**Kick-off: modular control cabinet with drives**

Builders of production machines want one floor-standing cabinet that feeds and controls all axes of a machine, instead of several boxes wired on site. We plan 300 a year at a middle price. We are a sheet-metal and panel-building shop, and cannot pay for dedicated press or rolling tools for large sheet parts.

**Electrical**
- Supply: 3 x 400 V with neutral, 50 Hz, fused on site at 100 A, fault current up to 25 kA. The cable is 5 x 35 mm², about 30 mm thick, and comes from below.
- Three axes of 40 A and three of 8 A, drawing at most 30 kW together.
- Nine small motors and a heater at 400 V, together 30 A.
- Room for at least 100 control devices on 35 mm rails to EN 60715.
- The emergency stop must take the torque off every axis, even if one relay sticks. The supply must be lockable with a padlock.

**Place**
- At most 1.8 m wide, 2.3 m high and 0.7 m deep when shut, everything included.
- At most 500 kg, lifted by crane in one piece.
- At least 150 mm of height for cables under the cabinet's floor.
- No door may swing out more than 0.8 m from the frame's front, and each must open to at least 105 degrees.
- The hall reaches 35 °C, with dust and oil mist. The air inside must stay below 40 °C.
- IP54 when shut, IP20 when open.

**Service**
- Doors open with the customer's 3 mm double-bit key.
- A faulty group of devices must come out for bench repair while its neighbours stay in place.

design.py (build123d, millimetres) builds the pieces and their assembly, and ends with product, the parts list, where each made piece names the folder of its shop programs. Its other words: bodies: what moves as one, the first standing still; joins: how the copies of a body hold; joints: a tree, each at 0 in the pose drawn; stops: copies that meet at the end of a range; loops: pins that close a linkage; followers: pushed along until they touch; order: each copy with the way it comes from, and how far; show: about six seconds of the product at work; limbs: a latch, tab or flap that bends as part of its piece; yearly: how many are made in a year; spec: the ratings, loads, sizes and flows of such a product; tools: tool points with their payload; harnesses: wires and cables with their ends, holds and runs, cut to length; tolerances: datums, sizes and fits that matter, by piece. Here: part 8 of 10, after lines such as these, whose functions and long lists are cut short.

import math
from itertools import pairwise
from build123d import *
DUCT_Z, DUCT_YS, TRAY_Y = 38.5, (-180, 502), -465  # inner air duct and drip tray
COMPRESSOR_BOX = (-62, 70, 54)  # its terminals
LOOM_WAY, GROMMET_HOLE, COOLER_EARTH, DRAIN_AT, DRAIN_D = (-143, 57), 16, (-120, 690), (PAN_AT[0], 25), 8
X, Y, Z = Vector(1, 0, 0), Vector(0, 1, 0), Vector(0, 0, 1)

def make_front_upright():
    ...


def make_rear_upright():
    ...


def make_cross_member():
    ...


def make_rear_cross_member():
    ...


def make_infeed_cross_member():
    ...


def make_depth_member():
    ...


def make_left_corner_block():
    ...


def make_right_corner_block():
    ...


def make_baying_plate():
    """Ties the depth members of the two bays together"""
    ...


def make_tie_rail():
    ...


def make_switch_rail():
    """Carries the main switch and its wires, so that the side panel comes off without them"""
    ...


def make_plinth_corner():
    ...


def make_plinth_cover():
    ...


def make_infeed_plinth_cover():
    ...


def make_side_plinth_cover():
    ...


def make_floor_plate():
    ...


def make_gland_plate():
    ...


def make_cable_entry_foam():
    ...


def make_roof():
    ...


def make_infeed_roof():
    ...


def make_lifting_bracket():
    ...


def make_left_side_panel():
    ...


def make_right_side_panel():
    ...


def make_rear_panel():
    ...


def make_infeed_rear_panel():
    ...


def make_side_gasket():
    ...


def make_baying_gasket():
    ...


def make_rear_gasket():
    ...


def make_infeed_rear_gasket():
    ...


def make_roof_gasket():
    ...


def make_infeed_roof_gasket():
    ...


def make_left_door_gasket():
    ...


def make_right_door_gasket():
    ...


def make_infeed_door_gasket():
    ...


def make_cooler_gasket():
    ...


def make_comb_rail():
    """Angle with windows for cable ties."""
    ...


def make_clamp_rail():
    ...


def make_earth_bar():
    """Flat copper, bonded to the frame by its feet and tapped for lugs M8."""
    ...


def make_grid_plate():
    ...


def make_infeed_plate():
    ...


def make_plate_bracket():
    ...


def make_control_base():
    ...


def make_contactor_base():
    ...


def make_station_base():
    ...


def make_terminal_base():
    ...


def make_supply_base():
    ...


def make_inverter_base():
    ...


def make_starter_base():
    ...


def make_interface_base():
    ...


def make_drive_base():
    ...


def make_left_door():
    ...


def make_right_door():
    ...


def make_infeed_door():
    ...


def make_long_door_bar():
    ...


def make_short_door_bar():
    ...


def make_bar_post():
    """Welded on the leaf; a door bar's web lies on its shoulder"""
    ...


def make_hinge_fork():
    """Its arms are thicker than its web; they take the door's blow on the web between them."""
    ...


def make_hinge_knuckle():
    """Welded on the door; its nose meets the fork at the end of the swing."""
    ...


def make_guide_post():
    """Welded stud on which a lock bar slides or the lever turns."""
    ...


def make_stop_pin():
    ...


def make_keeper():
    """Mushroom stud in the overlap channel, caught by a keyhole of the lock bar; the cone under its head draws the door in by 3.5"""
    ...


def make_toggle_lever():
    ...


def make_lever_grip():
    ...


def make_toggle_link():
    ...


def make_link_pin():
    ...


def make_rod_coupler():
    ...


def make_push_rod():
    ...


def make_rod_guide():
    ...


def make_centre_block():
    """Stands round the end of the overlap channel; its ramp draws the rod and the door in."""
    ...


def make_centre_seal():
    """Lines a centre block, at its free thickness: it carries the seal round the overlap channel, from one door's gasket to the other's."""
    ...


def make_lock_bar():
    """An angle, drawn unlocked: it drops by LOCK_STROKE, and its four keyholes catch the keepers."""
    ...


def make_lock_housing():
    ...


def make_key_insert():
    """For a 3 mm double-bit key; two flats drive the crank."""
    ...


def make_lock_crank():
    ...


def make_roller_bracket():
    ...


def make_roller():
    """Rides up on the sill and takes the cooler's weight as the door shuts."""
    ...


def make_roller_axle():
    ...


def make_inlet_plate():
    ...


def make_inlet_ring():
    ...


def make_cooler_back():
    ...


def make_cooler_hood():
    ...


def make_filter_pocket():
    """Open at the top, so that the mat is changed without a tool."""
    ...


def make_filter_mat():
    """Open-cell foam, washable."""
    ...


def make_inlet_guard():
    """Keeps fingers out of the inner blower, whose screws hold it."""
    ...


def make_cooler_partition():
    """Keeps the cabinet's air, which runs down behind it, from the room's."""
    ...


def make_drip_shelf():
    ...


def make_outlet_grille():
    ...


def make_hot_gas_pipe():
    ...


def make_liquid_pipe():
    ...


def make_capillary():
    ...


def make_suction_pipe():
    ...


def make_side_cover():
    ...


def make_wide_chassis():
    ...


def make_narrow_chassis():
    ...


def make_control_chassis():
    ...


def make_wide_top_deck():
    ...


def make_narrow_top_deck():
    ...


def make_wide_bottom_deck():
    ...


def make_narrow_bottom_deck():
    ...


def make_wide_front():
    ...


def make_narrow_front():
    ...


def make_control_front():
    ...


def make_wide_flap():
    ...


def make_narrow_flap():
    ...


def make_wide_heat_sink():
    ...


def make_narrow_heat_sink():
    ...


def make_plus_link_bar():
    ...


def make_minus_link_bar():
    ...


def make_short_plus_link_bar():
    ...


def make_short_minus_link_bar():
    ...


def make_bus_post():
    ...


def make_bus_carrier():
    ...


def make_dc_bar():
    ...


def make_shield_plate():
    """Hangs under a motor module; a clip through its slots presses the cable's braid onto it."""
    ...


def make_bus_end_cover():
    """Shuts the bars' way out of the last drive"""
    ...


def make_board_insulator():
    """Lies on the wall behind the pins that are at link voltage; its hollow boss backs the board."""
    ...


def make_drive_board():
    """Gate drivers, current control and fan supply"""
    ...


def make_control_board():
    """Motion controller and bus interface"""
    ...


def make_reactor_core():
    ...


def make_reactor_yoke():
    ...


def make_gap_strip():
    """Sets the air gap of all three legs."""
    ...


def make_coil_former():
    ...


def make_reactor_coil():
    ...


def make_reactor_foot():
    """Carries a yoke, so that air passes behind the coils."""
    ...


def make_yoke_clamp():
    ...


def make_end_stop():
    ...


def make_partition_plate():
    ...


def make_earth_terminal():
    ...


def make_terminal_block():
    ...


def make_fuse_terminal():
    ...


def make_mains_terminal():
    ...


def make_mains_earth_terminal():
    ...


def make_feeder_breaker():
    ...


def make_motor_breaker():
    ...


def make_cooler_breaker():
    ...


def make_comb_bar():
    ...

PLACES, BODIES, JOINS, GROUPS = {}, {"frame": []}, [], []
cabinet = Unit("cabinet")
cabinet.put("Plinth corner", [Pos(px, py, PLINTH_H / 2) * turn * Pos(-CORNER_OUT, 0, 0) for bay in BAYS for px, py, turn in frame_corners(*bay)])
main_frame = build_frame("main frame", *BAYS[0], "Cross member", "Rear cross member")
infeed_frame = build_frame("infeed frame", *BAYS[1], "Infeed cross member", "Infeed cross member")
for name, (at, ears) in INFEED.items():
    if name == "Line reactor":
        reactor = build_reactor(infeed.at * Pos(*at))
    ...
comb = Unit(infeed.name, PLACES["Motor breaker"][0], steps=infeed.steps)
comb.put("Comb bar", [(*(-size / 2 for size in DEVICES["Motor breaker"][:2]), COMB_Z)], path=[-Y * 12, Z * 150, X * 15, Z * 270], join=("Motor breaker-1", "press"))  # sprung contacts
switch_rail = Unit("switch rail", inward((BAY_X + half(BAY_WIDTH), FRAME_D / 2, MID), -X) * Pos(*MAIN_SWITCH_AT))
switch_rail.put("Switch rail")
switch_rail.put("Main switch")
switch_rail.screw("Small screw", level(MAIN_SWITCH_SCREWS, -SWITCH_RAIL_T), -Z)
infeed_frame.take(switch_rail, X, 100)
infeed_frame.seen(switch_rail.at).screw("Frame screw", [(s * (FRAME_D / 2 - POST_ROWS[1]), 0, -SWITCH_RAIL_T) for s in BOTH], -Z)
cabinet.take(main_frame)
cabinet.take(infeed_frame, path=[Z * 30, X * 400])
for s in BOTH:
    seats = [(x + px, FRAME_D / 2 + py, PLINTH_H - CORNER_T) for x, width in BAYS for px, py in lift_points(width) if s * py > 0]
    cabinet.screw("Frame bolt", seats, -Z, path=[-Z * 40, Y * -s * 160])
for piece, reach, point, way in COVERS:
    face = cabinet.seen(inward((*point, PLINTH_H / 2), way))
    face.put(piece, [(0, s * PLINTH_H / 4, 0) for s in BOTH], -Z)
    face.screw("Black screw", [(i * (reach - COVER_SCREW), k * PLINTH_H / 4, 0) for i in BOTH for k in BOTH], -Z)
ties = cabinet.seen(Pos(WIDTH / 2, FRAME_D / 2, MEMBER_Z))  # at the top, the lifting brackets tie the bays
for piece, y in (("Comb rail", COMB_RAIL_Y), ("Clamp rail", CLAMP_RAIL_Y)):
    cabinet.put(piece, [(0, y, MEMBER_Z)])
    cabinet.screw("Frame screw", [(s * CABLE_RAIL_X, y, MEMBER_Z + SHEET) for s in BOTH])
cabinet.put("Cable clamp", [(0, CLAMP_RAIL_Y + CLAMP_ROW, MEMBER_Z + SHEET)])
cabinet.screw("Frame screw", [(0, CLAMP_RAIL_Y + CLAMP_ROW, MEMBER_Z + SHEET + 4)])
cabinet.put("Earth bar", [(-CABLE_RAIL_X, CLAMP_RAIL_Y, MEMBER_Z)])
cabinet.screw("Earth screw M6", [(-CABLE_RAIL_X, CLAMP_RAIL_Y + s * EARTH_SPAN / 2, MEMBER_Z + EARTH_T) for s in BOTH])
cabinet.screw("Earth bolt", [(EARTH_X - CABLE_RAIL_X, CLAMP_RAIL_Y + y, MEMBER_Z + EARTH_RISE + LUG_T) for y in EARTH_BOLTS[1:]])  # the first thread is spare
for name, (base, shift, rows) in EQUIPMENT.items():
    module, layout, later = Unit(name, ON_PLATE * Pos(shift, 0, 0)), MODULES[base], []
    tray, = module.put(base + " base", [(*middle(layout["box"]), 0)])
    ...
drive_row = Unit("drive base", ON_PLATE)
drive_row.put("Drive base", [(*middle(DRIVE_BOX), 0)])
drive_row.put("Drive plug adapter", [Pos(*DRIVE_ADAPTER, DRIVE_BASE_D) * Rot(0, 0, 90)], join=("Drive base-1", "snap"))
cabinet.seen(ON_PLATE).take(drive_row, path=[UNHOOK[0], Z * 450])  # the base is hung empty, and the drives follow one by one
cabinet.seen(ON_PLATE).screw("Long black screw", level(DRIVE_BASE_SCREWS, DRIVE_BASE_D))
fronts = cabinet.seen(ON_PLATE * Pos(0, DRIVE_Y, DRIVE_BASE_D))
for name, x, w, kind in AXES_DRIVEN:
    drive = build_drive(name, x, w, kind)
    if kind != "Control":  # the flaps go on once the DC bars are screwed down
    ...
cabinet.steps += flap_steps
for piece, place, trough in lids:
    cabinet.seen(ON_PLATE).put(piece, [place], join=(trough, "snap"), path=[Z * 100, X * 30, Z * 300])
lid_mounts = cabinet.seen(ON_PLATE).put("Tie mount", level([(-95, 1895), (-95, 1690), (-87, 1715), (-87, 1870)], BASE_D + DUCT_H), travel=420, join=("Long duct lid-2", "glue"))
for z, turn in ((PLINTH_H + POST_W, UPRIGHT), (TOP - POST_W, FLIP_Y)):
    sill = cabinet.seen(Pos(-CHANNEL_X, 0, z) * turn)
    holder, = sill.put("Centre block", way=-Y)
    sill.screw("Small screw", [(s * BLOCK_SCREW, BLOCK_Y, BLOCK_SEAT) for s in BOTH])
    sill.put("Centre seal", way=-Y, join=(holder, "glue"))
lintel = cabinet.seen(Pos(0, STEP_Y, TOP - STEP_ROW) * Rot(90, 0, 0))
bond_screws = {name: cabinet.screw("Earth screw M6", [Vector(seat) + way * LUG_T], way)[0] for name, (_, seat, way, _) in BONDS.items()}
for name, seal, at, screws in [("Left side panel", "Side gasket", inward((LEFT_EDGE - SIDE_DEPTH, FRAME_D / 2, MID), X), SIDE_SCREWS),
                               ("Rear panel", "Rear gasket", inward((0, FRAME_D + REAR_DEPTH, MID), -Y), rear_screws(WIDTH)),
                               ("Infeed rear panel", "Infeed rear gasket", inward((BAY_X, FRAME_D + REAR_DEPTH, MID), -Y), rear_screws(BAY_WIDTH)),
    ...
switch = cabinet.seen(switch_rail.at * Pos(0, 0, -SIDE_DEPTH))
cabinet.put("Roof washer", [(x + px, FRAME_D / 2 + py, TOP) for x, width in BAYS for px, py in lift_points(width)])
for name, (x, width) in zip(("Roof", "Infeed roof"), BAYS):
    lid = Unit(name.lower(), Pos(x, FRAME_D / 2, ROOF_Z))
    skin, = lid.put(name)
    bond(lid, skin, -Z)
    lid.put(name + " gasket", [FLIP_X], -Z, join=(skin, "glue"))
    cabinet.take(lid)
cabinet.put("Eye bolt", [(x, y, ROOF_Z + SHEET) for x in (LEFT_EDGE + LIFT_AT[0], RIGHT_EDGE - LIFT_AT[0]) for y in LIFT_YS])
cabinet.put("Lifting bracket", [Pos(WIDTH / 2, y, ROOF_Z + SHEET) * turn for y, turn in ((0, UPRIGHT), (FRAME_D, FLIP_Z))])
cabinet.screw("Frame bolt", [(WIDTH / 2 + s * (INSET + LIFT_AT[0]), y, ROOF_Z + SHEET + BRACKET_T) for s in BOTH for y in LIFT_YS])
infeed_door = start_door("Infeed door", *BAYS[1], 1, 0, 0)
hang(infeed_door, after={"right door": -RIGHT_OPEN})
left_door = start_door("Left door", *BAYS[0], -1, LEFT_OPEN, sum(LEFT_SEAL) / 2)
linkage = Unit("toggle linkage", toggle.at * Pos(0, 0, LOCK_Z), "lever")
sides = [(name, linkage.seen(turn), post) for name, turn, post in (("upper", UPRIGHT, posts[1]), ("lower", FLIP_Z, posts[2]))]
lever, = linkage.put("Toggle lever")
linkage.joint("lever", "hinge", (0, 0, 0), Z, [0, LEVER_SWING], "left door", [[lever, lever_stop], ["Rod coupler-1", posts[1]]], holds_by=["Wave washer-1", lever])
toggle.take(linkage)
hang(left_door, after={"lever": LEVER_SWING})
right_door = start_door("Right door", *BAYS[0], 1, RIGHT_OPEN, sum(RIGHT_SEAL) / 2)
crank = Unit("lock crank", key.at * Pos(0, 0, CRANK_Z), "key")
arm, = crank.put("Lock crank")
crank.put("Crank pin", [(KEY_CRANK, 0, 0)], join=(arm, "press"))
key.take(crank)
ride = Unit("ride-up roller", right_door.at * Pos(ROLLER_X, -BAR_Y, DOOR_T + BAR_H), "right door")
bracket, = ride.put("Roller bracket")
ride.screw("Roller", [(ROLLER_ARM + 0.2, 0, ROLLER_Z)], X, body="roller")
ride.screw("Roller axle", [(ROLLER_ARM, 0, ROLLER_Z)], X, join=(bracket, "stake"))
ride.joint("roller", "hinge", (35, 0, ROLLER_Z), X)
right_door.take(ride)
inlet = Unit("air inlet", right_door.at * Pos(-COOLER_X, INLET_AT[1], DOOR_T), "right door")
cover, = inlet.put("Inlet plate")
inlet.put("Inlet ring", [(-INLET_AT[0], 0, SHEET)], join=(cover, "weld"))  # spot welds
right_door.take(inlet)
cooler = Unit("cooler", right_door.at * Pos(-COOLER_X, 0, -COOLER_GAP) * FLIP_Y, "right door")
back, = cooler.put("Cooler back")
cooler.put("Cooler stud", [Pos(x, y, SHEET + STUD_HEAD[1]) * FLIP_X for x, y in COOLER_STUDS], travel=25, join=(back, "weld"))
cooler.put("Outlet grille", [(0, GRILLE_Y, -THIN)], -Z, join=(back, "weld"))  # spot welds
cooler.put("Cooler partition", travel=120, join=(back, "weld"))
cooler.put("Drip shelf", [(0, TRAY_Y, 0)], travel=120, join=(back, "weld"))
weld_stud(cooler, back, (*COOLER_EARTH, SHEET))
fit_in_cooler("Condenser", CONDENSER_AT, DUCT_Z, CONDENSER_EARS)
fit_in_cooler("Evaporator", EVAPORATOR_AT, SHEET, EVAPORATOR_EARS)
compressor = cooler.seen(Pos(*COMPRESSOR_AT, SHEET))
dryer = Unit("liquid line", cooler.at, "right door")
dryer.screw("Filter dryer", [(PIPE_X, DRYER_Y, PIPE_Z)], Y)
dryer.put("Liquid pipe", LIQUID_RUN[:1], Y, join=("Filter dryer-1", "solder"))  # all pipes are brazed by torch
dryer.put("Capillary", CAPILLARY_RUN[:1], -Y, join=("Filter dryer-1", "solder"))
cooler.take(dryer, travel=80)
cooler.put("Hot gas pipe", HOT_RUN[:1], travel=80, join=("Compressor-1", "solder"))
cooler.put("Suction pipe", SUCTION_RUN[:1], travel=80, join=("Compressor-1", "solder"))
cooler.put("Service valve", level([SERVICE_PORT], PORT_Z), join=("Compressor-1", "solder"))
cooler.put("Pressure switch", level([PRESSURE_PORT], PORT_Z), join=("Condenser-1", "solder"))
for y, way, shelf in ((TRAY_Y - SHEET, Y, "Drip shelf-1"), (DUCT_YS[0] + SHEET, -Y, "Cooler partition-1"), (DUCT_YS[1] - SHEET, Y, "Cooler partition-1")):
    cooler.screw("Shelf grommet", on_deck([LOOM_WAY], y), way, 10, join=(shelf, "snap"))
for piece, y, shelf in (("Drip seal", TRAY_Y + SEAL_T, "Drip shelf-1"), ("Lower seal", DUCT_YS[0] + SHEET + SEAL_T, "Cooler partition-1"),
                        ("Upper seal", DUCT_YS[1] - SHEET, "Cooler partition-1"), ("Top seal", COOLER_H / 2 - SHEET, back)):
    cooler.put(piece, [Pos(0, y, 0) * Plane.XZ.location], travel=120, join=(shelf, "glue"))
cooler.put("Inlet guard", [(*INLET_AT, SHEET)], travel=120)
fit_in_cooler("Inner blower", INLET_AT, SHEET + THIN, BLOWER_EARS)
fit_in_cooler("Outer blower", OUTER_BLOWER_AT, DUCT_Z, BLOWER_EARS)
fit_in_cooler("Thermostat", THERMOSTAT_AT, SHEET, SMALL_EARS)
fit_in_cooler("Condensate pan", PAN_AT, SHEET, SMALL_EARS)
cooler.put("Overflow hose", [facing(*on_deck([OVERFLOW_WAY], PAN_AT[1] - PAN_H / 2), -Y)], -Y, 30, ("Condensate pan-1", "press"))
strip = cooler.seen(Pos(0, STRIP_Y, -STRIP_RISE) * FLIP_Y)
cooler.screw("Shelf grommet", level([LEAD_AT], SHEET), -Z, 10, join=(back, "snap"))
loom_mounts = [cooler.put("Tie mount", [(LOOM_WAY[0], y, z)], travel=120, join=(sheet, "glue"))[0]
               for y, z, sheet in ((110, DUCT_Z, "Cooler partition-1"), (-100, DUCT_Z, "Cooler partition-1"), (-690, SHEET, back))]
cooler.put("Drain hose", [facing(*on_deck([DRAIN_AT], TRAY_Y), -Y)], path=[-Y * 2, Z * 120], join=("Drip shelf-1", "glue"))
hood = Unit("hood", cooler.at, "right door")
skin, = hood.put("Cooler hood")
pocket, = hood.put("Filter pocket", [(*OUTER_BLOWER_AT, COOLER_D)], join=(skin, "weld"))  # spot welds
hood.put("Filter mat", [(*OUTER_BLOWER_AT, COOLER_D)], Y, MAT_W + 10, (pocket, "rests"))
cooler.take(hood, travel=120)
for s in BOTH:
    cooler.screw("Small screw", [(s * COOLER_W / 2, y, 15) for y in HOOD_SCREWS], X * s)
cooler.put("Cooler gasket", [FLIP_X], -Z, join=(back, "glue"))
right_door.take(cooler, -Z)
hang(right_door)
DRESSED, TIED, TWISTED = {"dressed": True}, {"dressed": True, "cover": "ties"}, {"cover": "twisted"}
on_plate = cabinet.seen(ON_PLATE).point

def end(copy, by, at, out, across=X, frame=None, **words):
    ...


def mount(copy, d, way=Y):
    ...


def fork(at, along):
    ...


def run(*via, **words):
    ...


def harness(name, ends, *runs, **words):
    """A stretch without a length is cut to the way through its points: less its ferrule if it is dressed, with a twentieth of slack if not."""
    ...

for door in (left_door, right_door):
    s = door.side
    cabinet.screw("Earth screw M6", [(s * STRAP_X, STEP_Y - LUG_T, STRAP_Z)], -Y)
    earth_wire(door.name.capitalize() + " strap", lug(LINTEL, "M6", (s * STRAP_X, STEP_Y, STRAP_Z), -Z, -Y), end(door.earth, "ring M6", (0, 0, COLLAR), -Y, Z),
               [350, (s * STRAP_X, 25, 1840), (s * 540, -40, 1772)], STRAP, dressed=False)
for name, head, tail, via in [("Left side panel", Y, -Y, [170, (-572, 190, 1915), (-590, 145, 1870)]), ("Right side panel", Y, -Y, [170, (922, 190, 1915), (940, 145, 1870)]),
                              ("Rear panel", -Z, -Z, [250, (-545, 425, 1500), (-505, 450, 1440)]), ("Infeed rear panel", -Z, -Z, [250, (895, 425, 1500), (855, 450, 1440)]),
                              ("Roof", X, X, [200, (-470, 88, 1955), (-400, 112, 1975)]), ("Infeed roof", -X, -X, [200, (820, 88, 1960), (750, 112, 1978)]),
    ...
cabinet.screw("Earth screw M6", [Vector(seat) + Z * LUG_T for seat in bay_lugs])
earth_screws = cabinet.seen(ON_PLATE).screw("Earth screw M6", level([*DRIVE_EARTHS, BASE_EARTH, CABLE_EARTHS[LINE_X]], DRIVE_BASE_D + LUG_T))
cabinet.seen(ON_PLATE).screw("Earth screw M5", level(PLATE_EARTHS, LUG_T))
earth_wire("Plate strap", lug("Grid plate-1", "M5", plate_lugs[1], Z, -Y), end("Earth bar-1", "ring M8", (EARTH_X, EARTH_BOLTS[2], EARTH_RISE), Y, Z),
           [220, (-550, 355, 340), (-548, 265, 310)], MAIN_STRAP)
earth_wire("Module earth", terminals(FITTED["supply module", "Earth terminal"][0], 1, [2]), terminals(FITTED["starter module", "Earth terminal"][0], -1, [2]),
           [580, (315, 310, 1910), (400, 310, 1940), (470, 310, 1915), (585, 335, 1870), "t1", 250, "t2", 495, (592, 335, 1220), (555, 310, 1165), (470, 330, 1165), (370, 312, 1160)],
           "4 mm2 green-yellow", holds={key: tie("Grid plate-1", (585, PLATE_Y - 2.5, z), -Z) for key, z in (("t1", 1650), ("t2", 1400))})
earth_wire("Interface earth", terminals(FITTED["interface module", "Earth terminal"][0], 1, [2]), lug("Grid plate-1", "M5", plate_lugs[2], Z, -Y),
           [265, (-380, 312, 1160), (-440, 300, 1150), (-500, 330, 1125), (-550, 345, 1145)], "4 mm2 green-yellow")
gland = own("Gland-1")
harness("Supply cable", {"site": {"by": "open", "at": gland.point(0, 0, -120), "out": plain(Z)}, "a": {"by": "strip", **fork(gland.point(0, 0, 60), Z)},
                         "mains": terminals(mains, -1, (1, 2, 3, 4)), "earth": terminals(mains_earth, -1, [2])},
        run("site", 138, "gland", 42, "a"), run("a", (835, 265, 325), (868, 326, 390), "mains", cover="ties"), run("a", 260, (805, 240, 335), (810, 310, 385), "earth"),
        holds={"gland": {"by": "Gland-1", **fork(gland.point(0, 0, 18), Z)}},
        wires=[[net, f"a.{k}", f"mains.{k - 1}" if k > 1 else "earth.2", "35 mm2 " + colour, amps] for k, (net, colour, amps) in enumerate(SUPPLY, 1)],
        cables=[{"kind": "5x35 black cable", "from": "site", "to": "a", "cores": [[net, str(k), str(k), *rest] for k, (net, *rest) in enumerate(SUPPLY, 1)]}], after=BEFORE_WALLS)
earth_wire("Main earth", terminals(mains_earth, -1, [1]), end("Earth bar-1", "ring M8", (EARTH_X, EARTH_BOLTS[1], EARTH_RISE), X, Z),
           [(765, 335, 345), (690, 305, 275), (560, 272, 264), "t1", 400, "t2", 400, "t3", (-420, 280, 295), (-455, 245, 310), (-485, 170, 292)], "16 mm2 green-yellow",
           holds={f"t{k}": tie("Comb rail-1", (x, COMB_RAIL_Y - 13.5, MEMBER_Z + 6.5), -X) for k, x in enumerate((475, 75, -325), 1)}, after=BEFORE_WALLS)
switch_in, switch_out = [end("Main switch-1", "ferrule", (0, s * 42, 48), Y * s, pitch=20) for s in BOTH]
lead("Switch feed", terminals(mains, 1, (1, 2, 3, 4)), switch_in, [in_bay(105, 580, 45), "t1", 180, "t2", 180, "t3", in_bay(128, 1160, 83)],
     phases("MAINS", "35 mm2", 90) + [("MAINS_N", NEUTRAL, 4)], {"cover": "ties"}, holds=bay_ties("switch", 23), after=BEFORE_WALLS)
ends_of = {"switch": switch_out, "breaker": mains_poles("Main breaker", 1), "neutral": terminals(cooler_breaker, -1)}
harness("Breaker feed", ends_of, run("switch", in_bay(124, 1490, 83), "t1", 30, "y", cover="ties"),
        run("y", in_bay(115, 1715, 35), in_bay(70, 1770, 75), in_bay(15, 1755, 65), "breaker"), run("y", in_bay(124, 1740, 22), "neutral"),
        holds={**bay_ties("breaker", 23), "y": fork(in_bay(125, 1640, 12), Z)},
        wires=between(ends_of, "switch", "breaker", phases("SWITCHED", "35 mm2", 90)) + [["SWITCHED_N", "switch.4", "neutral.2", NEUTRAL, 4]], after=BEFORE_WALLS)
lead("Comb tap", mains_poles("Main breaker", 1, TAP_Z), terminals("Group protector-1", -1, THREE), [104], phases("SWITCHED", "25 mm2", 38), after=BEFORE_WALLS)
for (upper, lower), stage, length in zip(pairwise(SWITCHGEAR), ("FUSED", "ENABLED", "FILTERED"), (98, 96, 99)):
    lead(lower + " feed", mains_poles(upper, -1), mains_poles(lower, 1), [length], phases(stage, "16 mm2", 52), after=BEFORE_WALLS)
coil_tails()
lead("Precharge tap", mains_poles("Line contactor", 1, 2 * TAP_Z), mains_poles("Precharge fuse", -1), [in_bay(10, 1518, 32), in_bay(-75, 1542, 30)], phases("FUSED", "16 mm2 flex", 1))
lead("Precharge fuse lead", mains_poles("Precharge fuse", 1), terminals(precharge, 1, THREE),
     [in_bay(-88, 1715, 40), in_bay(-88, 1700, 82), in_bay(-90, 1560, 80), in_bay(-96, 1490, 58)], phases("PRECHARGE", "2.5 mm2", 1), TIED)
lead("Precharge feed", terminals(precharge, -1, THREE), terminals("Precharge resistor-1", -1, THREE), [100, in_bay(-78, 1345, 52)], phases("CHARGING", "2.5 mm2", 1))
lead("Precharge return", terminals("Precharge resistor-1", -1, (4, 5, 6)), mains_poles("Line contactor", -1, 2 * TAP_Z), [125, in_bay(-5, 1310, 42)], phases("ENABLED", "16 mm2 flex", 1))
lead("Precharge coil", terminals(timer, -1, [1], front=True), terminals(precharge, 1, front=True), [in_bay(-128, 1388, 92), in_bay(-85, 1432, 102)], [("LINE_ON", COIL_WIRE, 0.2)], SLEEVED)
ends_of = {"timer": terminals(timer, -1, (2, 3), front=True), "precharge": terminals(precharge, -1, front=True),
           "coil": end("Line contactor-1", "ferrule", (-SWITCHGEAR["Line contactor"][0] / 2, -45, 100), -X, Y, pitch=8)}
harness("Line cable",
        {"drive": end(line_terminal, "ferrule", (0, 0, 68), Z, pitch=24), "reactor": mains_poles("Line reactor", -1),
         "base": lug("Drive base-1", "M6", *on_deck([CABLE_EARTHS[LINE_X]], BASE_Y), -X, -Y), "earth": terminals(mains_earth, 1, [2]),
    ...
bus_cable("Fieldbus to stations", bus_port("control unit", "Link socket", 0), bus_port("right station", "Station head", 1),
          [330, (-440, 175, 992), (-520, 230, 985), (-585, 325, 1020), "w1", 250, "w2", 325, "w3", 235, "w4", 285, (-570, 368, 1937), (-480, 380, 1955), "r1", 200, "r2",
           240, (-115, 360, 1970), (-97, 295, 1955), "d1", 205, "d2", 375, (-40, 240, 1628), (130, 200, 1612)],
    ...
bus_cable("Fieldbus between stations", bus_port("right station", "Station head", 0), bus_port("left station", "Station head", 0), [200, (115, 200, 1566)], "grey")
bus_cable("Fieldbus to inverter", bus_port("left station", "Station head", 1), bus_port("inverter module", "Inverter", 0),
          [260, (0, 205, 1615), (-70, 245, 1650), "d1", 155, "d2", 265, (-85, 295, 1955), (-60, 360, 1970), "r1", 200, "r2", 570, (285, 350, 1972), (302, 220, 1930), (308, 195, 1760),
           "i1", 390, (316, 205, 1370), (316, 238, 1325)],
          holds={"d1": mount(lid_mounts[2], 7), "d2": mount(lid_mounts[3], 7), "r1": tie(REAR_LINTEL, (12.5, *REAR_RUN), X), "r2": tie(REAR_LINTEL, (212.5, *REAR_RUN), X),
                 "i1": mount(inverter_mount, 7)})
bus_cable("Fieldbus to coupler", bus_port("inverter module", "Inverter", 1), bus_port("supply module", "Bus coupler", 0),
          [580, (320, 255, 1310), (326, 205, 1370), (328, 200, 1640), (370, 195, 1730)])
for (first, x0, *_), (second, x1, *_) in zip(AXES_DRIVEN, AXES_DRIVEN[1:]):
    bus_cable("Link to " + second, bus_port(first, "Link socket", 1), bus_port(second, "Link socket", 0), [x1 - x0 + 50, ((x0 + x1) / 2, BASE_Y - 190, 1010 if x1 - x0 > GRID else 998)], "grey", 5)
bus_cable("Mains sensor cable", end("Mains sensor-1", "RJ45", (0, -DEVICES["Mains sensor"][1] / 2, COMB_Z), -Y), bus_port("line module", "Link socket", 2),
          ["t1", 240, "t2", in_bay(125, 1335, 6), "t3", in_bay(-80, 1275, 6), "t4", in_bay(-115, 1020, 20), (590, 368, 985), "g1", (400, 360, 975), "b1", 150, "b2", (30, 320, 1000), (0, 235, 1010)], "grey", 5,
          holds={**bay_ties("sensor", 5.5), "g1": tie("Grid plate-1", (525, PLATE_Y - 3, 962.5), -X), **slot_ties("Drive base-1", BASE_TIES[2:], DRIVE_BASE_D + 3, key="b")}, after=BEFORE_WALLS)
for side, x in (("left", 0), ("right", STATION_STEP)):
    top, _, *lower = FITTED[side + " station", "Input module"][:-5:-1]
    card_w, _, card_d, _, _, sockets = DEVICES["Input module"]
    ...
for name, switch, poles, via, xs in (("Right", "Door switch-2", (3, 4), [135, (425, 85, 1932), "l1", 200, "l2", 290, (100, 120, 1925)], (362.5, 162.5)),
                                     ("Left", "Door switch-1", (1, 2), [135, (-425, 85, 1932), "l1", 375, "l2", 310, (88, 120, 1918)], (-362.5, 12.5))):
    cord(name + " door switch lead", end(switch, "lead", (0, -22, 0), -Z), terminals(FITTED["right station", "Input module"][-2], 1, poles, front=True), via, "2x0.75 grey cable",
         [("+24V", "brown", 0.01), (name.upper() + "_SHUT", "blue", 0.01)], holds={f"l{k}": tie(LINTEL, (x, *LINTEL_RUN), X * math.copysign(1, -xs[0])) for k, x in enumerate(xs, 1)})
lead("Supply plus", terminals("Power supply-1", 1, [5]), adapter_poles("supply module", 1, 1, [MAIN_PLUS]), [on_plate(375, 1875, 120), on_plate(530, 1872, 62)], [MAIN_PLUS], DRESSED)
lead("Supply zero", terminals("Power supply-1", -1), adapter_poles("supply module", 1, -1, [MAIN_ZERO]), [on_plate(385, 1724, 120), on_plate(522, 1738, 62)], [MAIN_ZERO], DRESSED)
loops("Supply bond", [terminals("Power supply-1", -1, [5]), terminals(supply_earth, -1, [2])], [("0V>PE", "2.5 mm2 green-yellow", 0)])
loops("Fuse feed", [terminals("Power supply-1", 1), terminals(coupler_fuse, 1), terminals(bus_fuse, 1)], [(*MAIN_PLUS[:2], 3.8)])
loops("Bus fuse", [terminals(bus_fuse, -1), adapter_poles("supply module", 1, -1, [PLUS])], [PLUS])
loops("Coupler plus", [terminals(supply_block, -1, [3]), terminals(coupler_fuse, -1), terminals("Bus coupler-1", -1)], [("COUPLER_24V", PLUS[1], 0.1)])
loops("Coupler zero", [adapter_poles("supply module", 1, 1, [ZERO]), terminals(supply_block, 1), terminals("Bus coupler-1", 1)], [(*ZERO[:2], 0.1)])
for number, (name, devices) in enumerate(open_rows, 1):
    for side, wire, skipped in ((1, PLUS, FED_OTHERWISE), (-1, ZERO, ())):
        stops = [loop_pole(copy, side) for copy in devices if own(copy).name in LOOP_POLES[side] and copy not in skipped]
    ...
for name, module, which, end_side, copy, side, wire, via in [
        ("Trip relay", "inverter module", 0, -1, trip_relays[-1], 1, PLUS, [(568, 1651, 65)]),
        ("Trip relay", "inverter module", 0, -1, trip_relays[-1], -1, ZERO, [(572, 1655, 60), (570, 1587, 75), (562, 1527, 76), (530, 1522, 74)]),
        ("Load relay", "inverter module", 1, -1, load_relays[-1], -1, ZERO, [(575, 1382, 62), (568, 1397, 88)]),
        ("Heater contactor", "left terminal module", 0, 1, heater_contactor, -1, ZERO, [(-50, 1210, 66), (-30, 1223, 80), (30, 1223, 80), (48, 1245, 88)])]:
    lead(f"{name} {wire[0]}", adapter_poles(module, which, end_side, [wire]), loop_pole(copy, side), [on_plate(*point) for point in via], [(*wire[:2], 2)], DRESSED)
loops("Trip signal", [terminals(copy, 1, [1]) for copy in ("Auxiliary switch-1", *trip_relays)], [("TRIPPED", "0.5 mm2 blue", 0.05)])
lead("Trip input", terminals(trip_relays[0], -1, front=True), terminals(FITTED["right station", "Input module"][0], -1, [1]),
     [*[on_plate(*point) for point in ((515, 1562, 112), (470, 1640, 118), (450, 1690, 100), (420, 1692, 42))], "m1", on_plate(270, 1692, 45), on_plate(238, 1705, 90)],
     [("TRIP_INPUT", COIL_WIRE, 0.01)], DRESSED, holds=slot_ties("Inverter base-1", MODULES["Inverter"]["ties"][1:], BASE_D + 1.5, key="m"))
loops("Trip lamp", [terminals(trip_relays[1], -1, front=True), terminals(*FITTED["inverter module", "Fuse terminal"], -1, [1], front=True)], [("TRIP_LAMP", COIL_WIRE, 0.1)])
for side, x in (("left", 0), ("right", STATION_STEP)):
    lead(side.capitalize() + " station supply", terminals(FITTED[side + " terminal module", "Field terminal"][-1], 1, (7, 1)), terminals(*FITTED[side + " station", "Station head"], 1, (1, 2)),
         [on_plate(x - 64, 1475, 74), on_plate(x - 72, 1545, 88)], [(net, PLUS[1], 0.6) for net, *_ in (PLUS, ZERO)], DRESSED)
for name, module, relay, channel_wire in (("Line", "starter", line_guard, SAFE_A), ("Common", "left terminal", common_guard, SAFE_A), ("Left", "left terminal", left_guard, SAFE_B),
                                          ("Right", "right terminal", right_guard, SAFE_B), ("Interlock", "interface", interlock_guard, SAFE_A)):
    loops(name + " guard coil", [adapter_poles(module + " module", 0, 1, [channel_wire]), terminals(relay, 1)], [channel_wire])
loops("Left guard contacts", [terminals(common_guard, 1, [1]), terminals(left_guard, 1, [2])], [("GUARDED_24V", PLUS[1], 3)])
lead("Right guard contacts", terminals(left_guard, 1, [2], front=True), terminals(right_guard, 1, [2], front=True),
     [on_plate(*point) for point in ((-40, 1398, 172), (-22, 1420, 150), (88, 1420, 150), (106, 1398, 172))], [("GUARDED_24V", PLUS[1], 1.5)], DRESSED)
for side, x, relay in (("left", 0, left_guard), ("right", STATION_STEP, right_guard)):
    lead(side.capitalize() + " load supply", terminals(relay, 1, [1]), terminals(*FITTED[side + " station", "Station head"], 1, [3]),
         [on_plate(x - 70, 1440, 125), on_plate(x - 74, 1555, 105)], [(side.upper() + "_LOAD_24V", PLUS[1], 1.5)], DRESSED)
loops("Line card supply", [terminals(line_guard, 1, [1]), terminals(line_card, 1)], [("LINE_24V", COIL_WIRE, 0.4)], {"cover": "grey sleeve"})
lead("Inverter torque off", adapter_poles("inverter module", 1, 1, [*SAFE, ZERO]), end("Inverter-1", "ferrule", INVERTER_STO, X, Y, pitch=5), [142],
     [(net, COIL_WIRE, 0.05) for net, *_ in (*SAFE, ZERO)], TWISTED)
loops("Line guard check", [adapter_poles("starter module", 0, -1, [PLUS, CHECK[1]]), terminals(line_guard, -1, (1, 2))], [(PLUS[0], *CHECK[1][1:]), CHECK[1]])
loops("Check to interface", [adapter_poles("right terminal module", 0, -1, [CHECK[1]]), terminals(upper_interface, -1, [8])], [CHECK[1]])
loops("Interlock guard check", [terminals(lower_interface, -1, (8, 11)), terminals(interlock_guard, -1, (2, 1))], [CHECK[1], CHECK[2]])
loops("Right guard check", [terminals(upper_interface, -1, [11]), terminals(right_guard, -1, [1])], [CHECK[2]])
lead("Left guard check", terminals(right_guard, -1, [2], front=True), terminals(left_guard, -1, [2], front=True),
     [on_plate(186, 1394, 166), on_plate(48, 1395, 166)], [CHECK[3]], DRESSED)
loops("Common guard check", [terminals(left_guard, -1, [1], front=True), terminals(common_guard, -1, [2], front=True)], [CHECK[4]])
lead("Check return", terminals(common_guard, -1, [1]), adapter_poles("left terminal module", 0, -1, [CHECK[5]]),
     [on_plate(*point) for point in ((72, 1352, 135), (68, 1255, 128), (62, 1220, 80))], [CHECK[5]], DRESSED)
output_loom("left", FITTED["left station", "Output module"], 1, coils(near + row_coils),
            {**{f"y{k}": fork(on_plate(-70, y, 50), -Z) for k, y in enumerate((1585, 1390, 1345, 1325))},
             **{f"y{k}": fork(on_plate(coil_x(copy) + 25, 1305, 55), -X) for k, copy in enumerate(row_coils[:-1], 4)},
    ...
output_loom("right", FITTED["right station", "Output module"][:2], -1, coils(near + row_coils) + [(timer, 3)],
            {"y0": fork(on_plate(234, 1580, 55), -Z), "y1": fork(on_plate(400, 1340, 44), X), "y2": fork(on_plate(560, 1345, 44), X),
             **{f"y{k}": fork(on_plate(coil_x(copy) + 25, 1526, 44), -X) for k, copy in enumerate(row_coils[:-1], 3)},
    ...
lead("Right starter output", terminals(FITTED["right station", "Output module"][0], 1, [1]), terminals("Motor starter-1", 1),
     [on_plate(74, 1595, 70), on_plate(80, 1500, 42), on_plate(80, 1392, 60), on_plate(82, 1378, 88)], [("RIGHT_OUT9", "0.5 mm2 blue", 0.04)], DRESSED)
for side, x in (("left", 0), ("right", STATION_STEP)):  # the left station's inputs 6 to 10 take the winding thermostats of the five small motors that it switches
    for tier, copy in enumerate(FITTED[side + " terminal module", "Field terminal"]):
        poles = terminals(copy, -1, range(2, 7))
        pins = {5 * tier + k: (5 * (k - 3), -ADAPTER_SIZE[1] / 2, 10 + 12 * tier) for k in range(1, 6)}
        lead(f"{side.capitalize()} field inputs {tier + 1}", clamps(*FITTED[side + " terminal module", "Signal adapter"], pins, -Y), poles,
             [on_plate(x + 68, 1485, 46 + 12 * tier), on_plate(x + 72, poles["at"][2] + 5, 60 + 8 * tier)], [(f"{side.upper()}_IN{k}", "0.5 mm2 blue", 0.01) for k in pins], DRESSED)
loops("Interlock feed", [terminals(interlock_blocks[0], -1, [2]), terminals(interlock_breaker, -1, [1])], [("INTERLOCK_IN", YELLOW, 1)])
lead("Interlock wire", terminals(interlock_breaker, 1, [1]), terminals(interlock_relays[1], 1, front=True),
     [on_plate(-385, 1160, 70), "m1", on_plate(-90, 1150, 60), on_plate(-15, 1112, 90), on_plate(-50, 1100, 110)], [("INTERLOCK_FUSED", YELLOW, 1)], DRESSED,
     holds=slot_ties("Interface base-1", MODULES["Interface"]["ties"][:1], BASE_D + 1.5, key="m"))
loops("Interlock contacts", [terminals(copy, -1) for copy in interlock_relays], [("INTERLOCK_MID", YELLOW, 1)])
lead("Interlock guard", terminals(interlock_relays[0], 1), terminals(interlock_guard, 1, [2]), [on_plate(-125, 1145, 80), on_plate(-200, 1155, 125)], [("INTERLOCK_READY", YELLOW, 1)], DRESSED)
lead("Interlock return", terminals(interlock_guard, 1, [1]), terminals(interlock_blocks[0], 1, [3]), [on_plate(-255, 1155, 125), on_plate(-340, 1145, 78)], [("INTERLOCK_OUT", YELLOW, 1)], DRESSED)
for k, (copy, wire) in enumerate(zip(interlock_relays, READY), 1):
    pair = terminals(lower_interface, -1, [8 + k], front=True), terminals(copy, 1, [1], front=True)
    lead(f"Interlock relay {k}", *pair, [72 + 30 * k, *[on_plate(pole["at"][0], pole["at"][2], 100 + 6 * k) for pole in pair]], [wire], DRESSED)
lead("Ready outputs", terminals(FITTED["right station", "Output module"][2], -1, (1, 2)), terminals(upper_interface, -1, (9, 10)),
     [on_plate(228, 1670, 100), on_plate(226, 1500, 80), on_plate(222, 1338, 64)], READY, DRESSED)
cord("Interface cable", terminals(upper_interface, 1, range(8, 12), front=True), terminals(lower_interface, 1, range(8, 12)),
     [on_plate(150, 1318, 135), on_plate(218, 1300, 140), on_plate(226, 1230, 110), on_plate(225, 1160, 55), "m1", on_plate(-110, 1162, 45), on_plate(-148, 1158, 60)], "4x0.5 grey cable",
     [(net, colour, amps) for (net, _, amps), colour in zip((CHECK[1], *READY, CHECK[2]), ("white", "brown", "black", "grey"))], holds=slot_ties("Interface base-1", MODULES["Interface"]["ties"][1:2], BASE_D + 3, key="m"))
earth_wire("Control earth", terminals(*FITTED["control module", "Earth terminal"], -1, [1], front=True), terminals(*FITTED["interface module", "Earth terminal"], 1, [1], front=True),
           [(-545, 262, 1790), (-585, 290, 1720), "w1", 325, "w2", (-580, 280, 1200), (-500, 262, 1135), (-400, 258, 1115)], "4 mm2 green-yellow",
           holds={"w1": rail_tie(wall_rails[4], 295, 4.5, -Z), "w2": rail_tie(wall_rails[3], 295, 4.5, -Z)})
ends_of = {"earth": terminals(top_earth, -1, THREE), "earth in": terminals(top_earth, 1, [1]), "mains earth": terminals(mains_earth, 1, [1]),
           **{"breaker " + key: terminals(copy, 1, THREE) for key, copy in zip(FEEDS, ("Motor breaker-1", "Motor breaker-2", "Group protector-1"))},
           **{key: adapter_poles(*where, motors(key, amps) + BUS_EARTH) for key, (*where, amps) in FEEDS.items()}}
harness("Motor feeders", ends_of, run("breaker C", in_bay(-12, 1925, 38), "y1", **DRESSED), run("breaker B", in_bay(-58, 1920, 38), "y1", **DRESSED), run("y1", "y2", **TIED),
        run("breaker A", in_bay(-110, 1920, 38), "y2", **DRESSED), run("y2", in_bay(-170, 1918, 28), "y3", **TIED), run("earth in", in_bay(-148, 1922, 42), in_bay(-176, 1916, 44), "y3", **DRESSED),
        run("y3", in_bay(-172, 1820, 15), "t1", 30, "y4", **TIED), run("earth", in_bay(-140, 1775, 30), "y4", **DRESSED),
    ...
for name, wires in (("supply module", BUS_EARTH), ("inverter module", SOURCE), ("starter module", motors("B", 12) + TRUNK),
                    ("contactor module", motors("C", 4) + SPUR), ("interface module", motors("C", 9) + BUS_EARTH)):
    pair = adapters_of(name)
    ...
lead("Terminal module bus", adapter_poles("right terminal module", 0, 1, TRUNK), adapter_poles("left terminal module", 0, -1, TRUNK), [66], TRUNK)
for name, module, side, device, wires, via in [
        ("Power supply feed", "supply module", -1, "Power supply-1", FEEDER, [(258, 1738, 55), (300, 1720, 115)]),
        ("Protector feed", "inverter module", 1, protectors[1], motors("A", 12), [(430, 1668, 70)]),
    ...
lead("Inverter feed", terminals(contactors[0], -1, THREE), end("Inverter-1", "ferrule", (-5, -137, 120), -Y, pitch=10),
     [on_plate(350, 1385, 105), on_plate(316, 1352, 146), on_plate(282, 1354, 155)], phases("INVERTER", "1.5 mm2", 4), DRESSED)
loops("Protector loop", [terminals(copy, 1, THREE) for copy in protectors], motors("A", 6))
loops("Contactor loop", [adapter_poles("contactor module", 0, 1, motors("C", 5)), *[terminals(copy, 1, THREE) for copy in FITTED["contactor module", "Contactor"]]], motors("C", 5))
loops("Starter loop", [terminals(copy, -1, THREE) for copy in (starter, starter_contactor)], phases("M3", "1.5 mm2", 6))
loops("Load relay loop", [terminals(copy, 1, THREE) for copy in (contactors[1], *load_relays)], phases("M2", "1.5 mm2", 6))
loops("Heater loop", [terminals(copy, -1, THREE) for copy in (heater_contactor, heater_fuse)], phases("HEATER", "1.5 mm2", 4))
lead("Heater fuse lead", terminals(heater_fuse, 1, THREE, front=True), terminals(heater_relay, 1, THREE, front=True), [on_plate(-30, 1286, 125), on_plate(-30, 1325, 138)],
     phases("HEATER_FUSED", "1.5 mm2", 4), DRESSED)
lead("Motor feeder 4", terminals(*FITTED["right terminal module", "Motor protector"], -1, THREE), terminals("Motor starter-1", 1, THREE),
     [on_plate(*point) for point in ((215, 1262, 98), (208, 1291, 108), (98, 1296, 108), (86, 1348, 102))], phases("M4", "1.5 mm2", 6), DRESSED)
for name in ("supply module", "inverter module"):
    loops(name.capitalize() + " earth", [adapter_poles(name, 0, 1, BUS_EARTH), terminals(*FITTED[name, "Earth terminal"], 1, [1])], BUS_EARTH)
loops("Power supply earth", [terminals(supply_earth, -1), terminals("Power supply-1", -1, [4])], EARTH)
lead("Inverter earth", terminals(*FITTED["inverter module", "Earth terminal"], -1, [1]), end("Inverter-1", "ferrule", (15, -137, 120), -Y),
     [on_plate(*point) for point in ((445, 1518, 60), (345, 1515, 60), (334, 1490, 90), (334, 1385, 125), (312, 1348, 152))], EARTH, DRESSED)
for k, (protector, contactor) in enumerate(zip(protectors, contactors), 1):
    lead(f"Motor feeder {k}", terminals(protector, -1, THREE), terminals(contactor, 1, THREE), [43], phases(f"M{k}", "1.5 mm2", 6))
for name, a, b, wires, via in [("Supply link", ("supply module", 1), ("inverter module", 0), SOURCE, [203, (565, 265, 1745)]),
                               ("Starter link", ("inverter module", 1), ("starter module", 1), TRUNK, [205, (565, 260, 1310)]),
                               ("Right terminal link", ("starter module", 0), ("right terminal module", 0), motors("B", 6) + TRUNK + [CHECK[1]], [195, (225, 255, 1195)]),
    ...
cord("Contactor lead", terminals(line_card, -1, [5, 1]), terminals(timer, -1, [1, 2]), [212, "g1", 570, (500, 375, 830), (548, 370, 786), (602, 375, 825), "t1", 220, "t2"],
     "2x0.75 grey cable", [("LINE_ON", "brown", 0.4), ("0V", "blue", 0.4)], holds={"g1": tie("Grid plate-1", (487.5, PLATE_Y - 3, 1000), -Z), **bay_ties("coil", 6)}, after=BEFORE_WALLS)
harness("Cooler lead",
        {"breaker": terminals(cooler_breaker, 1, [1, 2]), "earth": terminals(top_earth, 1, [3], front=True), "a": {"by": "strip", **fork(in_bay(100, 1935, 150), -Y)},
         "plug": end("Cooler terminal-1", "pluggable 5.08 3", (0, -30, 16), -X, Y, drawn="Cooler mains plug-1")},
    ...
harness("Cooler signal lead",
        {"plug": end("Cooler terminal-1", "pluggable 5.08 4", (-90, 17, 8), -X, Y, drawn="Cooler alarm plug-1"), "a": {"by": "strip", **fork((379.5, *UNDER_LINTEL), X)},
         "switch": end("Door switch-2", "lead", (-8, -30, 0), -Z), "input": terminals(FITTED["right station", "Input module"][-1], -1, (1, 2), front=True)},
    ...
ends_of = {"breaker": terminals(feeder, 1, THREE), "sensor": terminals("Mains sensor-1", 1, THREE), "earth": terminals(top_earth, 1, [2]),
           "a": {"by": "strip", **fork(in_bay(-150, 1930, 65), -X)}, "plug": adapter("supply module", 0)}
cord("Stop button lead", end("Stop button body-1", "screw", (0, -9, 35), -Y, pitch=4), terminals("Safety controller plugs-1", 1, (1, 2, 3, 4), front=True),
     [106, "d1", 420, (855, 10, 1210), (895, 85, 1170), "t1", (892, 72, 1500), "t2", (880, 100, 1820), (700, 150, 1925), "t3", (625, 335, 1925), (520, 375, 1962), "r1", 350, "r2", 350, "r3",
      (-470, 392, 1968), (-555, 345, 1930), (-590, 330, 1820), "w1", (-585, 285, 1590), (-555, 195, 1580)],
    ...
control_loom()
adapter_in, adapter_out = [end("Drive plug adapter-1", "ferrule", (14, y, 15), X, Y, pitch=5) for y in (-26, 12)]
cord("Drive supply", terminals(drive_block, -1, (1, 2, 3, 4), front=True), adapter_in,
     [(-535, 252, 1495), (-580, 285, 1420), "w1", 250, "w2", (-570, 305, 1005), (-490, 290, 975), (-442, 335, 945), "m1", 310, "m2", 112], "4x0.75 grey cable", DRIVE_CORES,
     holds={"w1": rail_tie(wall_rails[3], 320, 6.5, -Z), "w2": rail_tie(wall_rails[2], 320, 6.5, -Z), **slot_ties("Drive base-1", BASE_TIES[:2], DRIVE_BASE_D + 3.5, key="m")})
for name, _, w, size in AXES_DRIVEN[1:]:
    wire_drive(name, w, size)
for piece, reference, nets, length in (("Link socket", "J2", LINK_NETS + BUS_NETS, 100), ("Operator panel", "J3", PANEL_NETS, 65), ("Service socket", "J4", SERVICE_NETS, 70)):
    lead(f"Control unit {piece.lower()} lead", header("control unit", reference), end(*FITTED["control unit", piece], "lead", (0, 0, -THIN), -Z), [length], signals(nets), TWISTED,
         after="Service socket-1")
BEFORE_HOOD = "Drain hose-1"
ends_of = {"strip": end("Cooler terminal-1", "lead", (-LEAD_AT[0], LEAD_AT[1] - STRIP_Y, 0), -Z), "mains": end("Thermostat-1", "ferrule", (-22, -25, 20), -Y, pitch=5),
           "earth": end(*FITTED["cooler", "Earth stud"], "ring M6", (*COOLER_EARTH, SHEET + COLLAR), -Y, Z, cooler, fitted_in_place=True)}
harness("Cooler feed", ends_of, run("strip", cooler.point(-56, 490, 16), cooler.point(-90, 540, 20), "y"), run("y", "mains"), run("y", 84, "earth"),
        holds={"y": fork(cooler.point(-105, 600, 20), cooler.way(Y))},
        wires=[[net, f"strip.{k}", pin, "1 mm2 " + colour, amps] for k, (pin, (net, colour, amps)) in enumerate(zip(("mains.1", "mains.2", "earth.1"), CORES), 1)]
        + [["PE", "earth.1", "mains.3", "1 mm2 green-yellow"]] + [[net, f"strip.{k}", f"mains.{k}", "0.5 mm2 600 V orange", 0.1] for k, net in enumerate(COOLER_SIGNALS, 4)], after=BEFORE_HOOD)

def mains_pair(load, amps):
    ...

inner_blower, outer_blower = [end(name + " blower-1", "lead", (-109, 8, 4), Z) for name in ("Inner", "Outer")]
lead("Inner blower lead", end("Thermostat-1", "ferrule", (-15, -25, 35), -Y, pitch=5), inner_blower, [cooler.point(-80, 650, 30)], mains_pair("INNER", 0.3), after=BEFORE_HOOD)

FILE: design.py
harness("Cooler loom", {"controller": end("Thermostat-1", "ferrule", (-42, 0, 45), -X, Y, pitch=5), "blower": outer_blower, "switch": end("Pressure switch-1", "lead", (0, -8, 42), -Y),
                        "compressor": end("Compressor-1", "flag 6.3", COMPRESSOR_BOX, -X, Z, pitch=9), "pan": end("Condensate pan-1", "spade 6.3", (-40, -16, 25), -X, Z, pitch=10)},
        run("controller", *[cooler.point(LOOM_WAY[0], y, LOOM_WAY[1]) for y in (725, DUCT_YS[1])], "y0", **TIED), run("switch", cooler.point(-140, 440, 72), "y0"),
        run("y0", cooler.point(LOOM_WAY[0], 180, LOOM_WAY[1]), "m1", 70, "y1", **TIED), run("y1", cooler.point(-118, -20, 62), "blower"),
        run("y1", 140, "m2", 405, *[cooler.point(LOOM_WAY[0], y, LOOM_WAY[1]) for y in (DUCT_YS[0], TRAY_Y)], "y2", **TIED), run("y2", cooler.point(-141, -570, 56), "compressor"),
        run("y2", "m3", cooler.point(-130, -780, 14), cooler.point(-10, -784, 22), "pan", **DRESSED),
        holds={**{f"m{k}": mount(copy, d, -Y) for k, (copy, d) in enumerate(zip(loom_mounts, (7.5, 6.5, 4)), 1)},
               **{f"y{k}": fork(cooler.point(LOOM_WAY[0], y, z), cooler.way(-Y)) for k, (y, z) in enumerate(((400, LOOM_WAY[1]), (40, 48), (-500, LOOM_WAY[1])))}},
        wires=[[net, f"controller.{k}", pin, *rest] for k, (pin, (net, *rest)) in enumerate(zip(
            ("blower.1", "blower.2", "pan.1", "pan.2", "compressor.1", "compressor.2", "compressor.3", "compressor.4", "switch.1", "switch.2"),
            mains_pair("OUTER", 0.3) + mains_pair("PAN", 0.3) + mains_pair("COMPRESSOR", 3) + [("COMPRESSOR_START", "0.75 mm2 black", 1), ("PE", "0.75 mm2 green-yellow", 0)]
            + [("PRESSURE_" + net, "0.75 mm2 red", 0.05) for net in ("IN", "OUT")]), 1)],
        after=BEFORE_HOOD)


def copies(name, piece):
    return [place * piece for place in PLACES[name]]


if __name__ == "__main__":
    assembly = Compound(children=[
        *copies("Front upright", make_front_upright()),  # Front upright
        *copies("Rear upright", make_rear_upright()),  # Rear upright
        *copies("Cross member", make_cross_member()),  # Cross member
        *copies("Infeed cross member", make_infeed_cross_member()),  # Infeed cross member
        *copies("Depth member", make_depth_member()),  # Depth member
        *copies("Left corner block", make_left_corner_block()),  # Left corner block
        *copies("Right corner block", make_right_corner_block()),  # Right corner block
        *copies("Hinge fork", make_hinge_fork()),  # Hinge fork
        *copies("Hinge knuckle", make_hinge_knuckle()),  # Hinge knuckle
        *copies("Plinth corner", make_plinth_corner()),  # Plinth corner
        *copies("Plinth cover", make_plinth_cover()),  # Plinth cover
        *copies("Infeed plinth cover", make_infeed_plinth_cover()),  # Infeed plinth cover
        *copies("Side plinth cover", make_side_plinth_cover()),  # Side plinth cover
        *copies("Roof", make_roof()),  # Roof
        *copies("Infeed roof", make_infeed_roof()),  # Infeed roof
        *copies("Left side panel", make_left_side_panel()),  # Left side panel
        *copies("Right side panel", make_right_side_panel()),  # Right side panel
        *copies("Rear panel", make_rear_panel()),  # Rear panel
        *copies("Infeed rear panel", make_infeed_rear_panel()),  # Infeed rear panel
        *copies("Left door", make_left_door()),  # Left door
        *copies("Right door", make_right_door()),  # Right door
        *copies("Infeed door", make_infeed_door()),  # Infeed door
        *copies("Inlet plate", make_inlet_plate()),  # Inlet plate
        *copies("Inlet ring", make_inlet_ring()),  # Inlet ring
        *copies("Cooler hood", make_cooler_hood()),  # Cooler hood
        *copies("Floor plate", make_floor_plate()),  # Floor plate
        *copies("Gland plate", make_gland_plate()),  # Gland plate
        *copies("Baying plate", make_baying_plate()),  # Baying plate
        *copies("Tie rail", make_tie_rail()),  # Tie rail
        *copies("Comb rail", make_comb_rail()),  # Comb rail
        *copies("Clamp rail", make_clamp_rail()),  # Clamp rail
        *copies("Long door bar", make_long_door_bar()),  # Long door bar
        *copies("Short door bar", make_short_door_bar()),  # Short door bar
        *copies("Control base", make_control_base()),  # Control base
        *copies("Contactor base", make_contactor_base()),  # Contactor base
        *copies("Station base", make_station_base()),  # Station base
        *copies("Terminal base", make_terminal_base()),  # Terminal base
        *copies("Supply base", make_supply_base()),  # Supply base
        *copies("Inverter base", make_inverter_base()),  # Inverter base
        *copies("Starter base", make_starter_base()),  # Starter base
        *copies("Interface base", make_interface_base()),  # Interface base
        *copies("Cooler back", make_cooler_back()),  # Cooler back
        *copies("Cooler partition", make_cooler_partition()),  # Cooler partition
        *copies("Drip shelf", make_drip_shelf()),  # Drip shelf
        *copies("Outlet grille", make_outlet_grille()),  # Outlet grille
        *copies("Wide chassis", make_wide_chassis()),  # Wide chassis
        *copies("Narrow chassis", make_narrow_chassis()),  # Narrow chassis
        *copies("Control chassis", make_control_chassis()),  # Control chassis
        *copies("Side cover", make_side_cover()),  # Side cover
        *copies("Wide top deck", make_wide_top_deck()),  # Wide top deck
        *copies("Narrow top deck", make_narrow_top_deck()),  # Narrow top deck
        *copies("Wide bottom deck", make_wide_bottom_deck()),  # Wide bottom deck
        *copies("Narrow bottom deck", make_narrow_bottom_deck()),  # Narrow bottom deck
        *copies("Shield plate", make_shield_plate()),  # Shield plate
        *copies("Drive base", make_drive_base()),  # Drive base
        *copies("Grid plate", make_grid_plate()),  # Grid plate
        *copies("Infeed plate", make_infeed_plate()),  # Infeed plate
        *copies("Plate bracket", make_plate_bracket()),  # Plate bracket
        *copies("Side gasket", make_side_gasket()),  # Side gasket
        *copies("Baying gasket", make_baying_gasket()),  # Baying gasket
        *copies("Rear gasket", make_rear_gasket()),  # Rear gasket
        *copies("Infeed rear gasket", make_infeed_rear_gasket()),  # Infeed rear gasket
        *copies("Roof gasket", make_roof_gasket()),  # Roof gasket
        *copies("Infeed roof gasket", make_infeed_roof_gasket()),  # Infeed roof gasket
        *copies("Left door gasket", make_left_door_gasket()),  # Left door gasket
        *copies("Right door gasket", make_right_door_gasket()),  # Right door gasket
        *copies("Infeed door gasket", make_infeed_door_gasket()),  # Infeed door gasket
        *copies("Cooler gasket", make_cooler_gasket()),  # Cooler gasket
        *copies("Cable entry foam", make_cable_entry_foam()),  # Cable entry foam
        *copies("Lifting bracket", make_lifting_bracket()),  # Lifting bracket
        *copies("Keeper", make_keeper()),  # Keeper
        *copies("Stop pin", make_stop_pin()),  # Stop pin
        *copies("Toggle link", make_toggle_link()),  # Toggle link
        *copies("Rod coupler", make_rod_coupler()),  # Rod coupler
        *copies("Push rod", make_push_rod()),  # Push rod
        *copies("Lock bar", make_lock_bar()),  # Lock bar
        *copies("Lock crank", make_lock_crank()),  # Lock crank
        *copies("Roller bracket", make_roller_bracket()),  # Roller bracket
        *copies("Guide post", make_guide_post()),  # Guide post
        *copies("Bar post", make_bar_post()),  # Bar post
        *copies("Toggle lever", make_toggle_lever()),  # Toggle lever
        *copies("Link pin", make_link_pin()),  # Link pin
        *copies("Roller axle", make_roller_axle()),  # Roller axle
        *copies("Key insert", make_key_insert()),  # Key insert
        *copies("Rod guide", make_rod_guide()),  # Rod guide
        *copies("Lock housing", make_lock_housing()),  # Lock housing
        *copies("Centre block", make_centre_block()),  # Centre block
        *copies("Centre seal", make_centre_seal()),  # Centre seal
        *copies("Lever grip", make_lever_grip()),  # Lever grip
        *copies("Roller", make_roller()),  # Roller
        *copies("Hot gas pipe", make_hot_gas_pipe()),  # Hot gas pipe
        *copies("Liquid pipe", make_liquid_pipe()),  # Liquid pipe
        *copies("Capillary", make_capillary()),  # Capillary
        *copies("Suction pipe", make_suction_pipe()),  # Suction pipe
        *copies("DC bar", make_dc_bar()),  # DC bar
        *copies("Plus link bar", make_plus_link_bar()),  # Plus link bar
        *copies("Minus link bar", make_minus_link_bar()),  # Minus link bar
        *copies("Short plus link bar", make_short_plus_link_bar()),  # Short plus link bar
        *copies("Short minus link bar", make_short_minus_link_bar()),  # Short minus link bar
        *copies("Bus post", make_bus_post()),  # Bus post
        *copies("Earth bar", make_earth_bar()),  # Earth bar
        *copies("Wide front", make_wide_front()),  # Wide front
        *copies("Narrow front", make_narrow_front()),  # Narrow front
        *copies("Control front", make_control_front()),  # Control front
        *copies("Wide flap", make_wide_flap()),  # Wide flap
        *copies("Narrow flap", make_narrow_flap()),  # Narrow flap
        *copies("Bus carrier", make_bus_carrier()),  # Bus carrier
        *copies("Bus end cover", make_bus_end_cover()),  # Bus end cover
        *copies("Wide heat sink", make_wide_heat_sink()),  # Wide heat sink
        *copies("Narrow heat sink", make_narrow_heat_sink()),  # Narrow heat sink
        *copies("Drive board", make_drive_board()),  # Drive board
        *copies("Control board", make_control_board()),  # Control board
        *copies("Filter pocket", make_filter_pocket()),  # Filter pocket
        *copies("Filter mat", make_filter_mat()),  # Filter mat
        *copies("Inlet guard", make_inlet_guard()),  # Inlet guard
        *copies("Reactor core", make_reactor_core()),  # Reactor core
        *copies("Reactor yoke", make_reactor_yoke()),  # Reactor yoke
        *copies("Gap strip", make_gap_strip()),  # Gap strip

        *copies("Coil former", make_coil_former()),  # Coil former
        *copies("Reactor coil", make_reactor_coil()),  # Reactor coil
        *copies("Reactor foot", make_reactor_foot()),  # Reactor foot
        *copies("Yoke clamp", make_yoke_clamp()),  # Yoke clamp
        *copies("Rear cross member", make_rear_cross_member()),  # Rear cross member
        *copies("Switch rail", make_switch_rail()),  # Switch rail
        *copies("Board insulator", make_board_insulator()),  # Board insulator
        *copies("End stop", make_end_stop()),  # End stop
        *copies("Partition plate", make_partition_plate()),  # Partition plate
        *copies("Earth terminal", make_earth_terminal()),  # Earth terminal
        *copies("Terminal block", make_terminal_block()),  # Terminal block
        *copies("Fuse terminal", make_fuse_terminal()),  # Fuse terminal
        *copies("Mains terminal", make_mains_terminal()),  # Mains terminal
        *copies("Mains earth terminal", make_mains_earth_terminal()),  # Mains earth terminal
        *copies("Feeder breaker", make_feeder_breaker()),  # Feeder breaker
        *copies("Motor breaker", make_motor_breaker()),  # Motor breaker
        *copies("Cooler breaker", make_cooler_breaker()),  # Cooler breaker
        *copies("Comb bar", make_comb_bar()),  # Comb bar
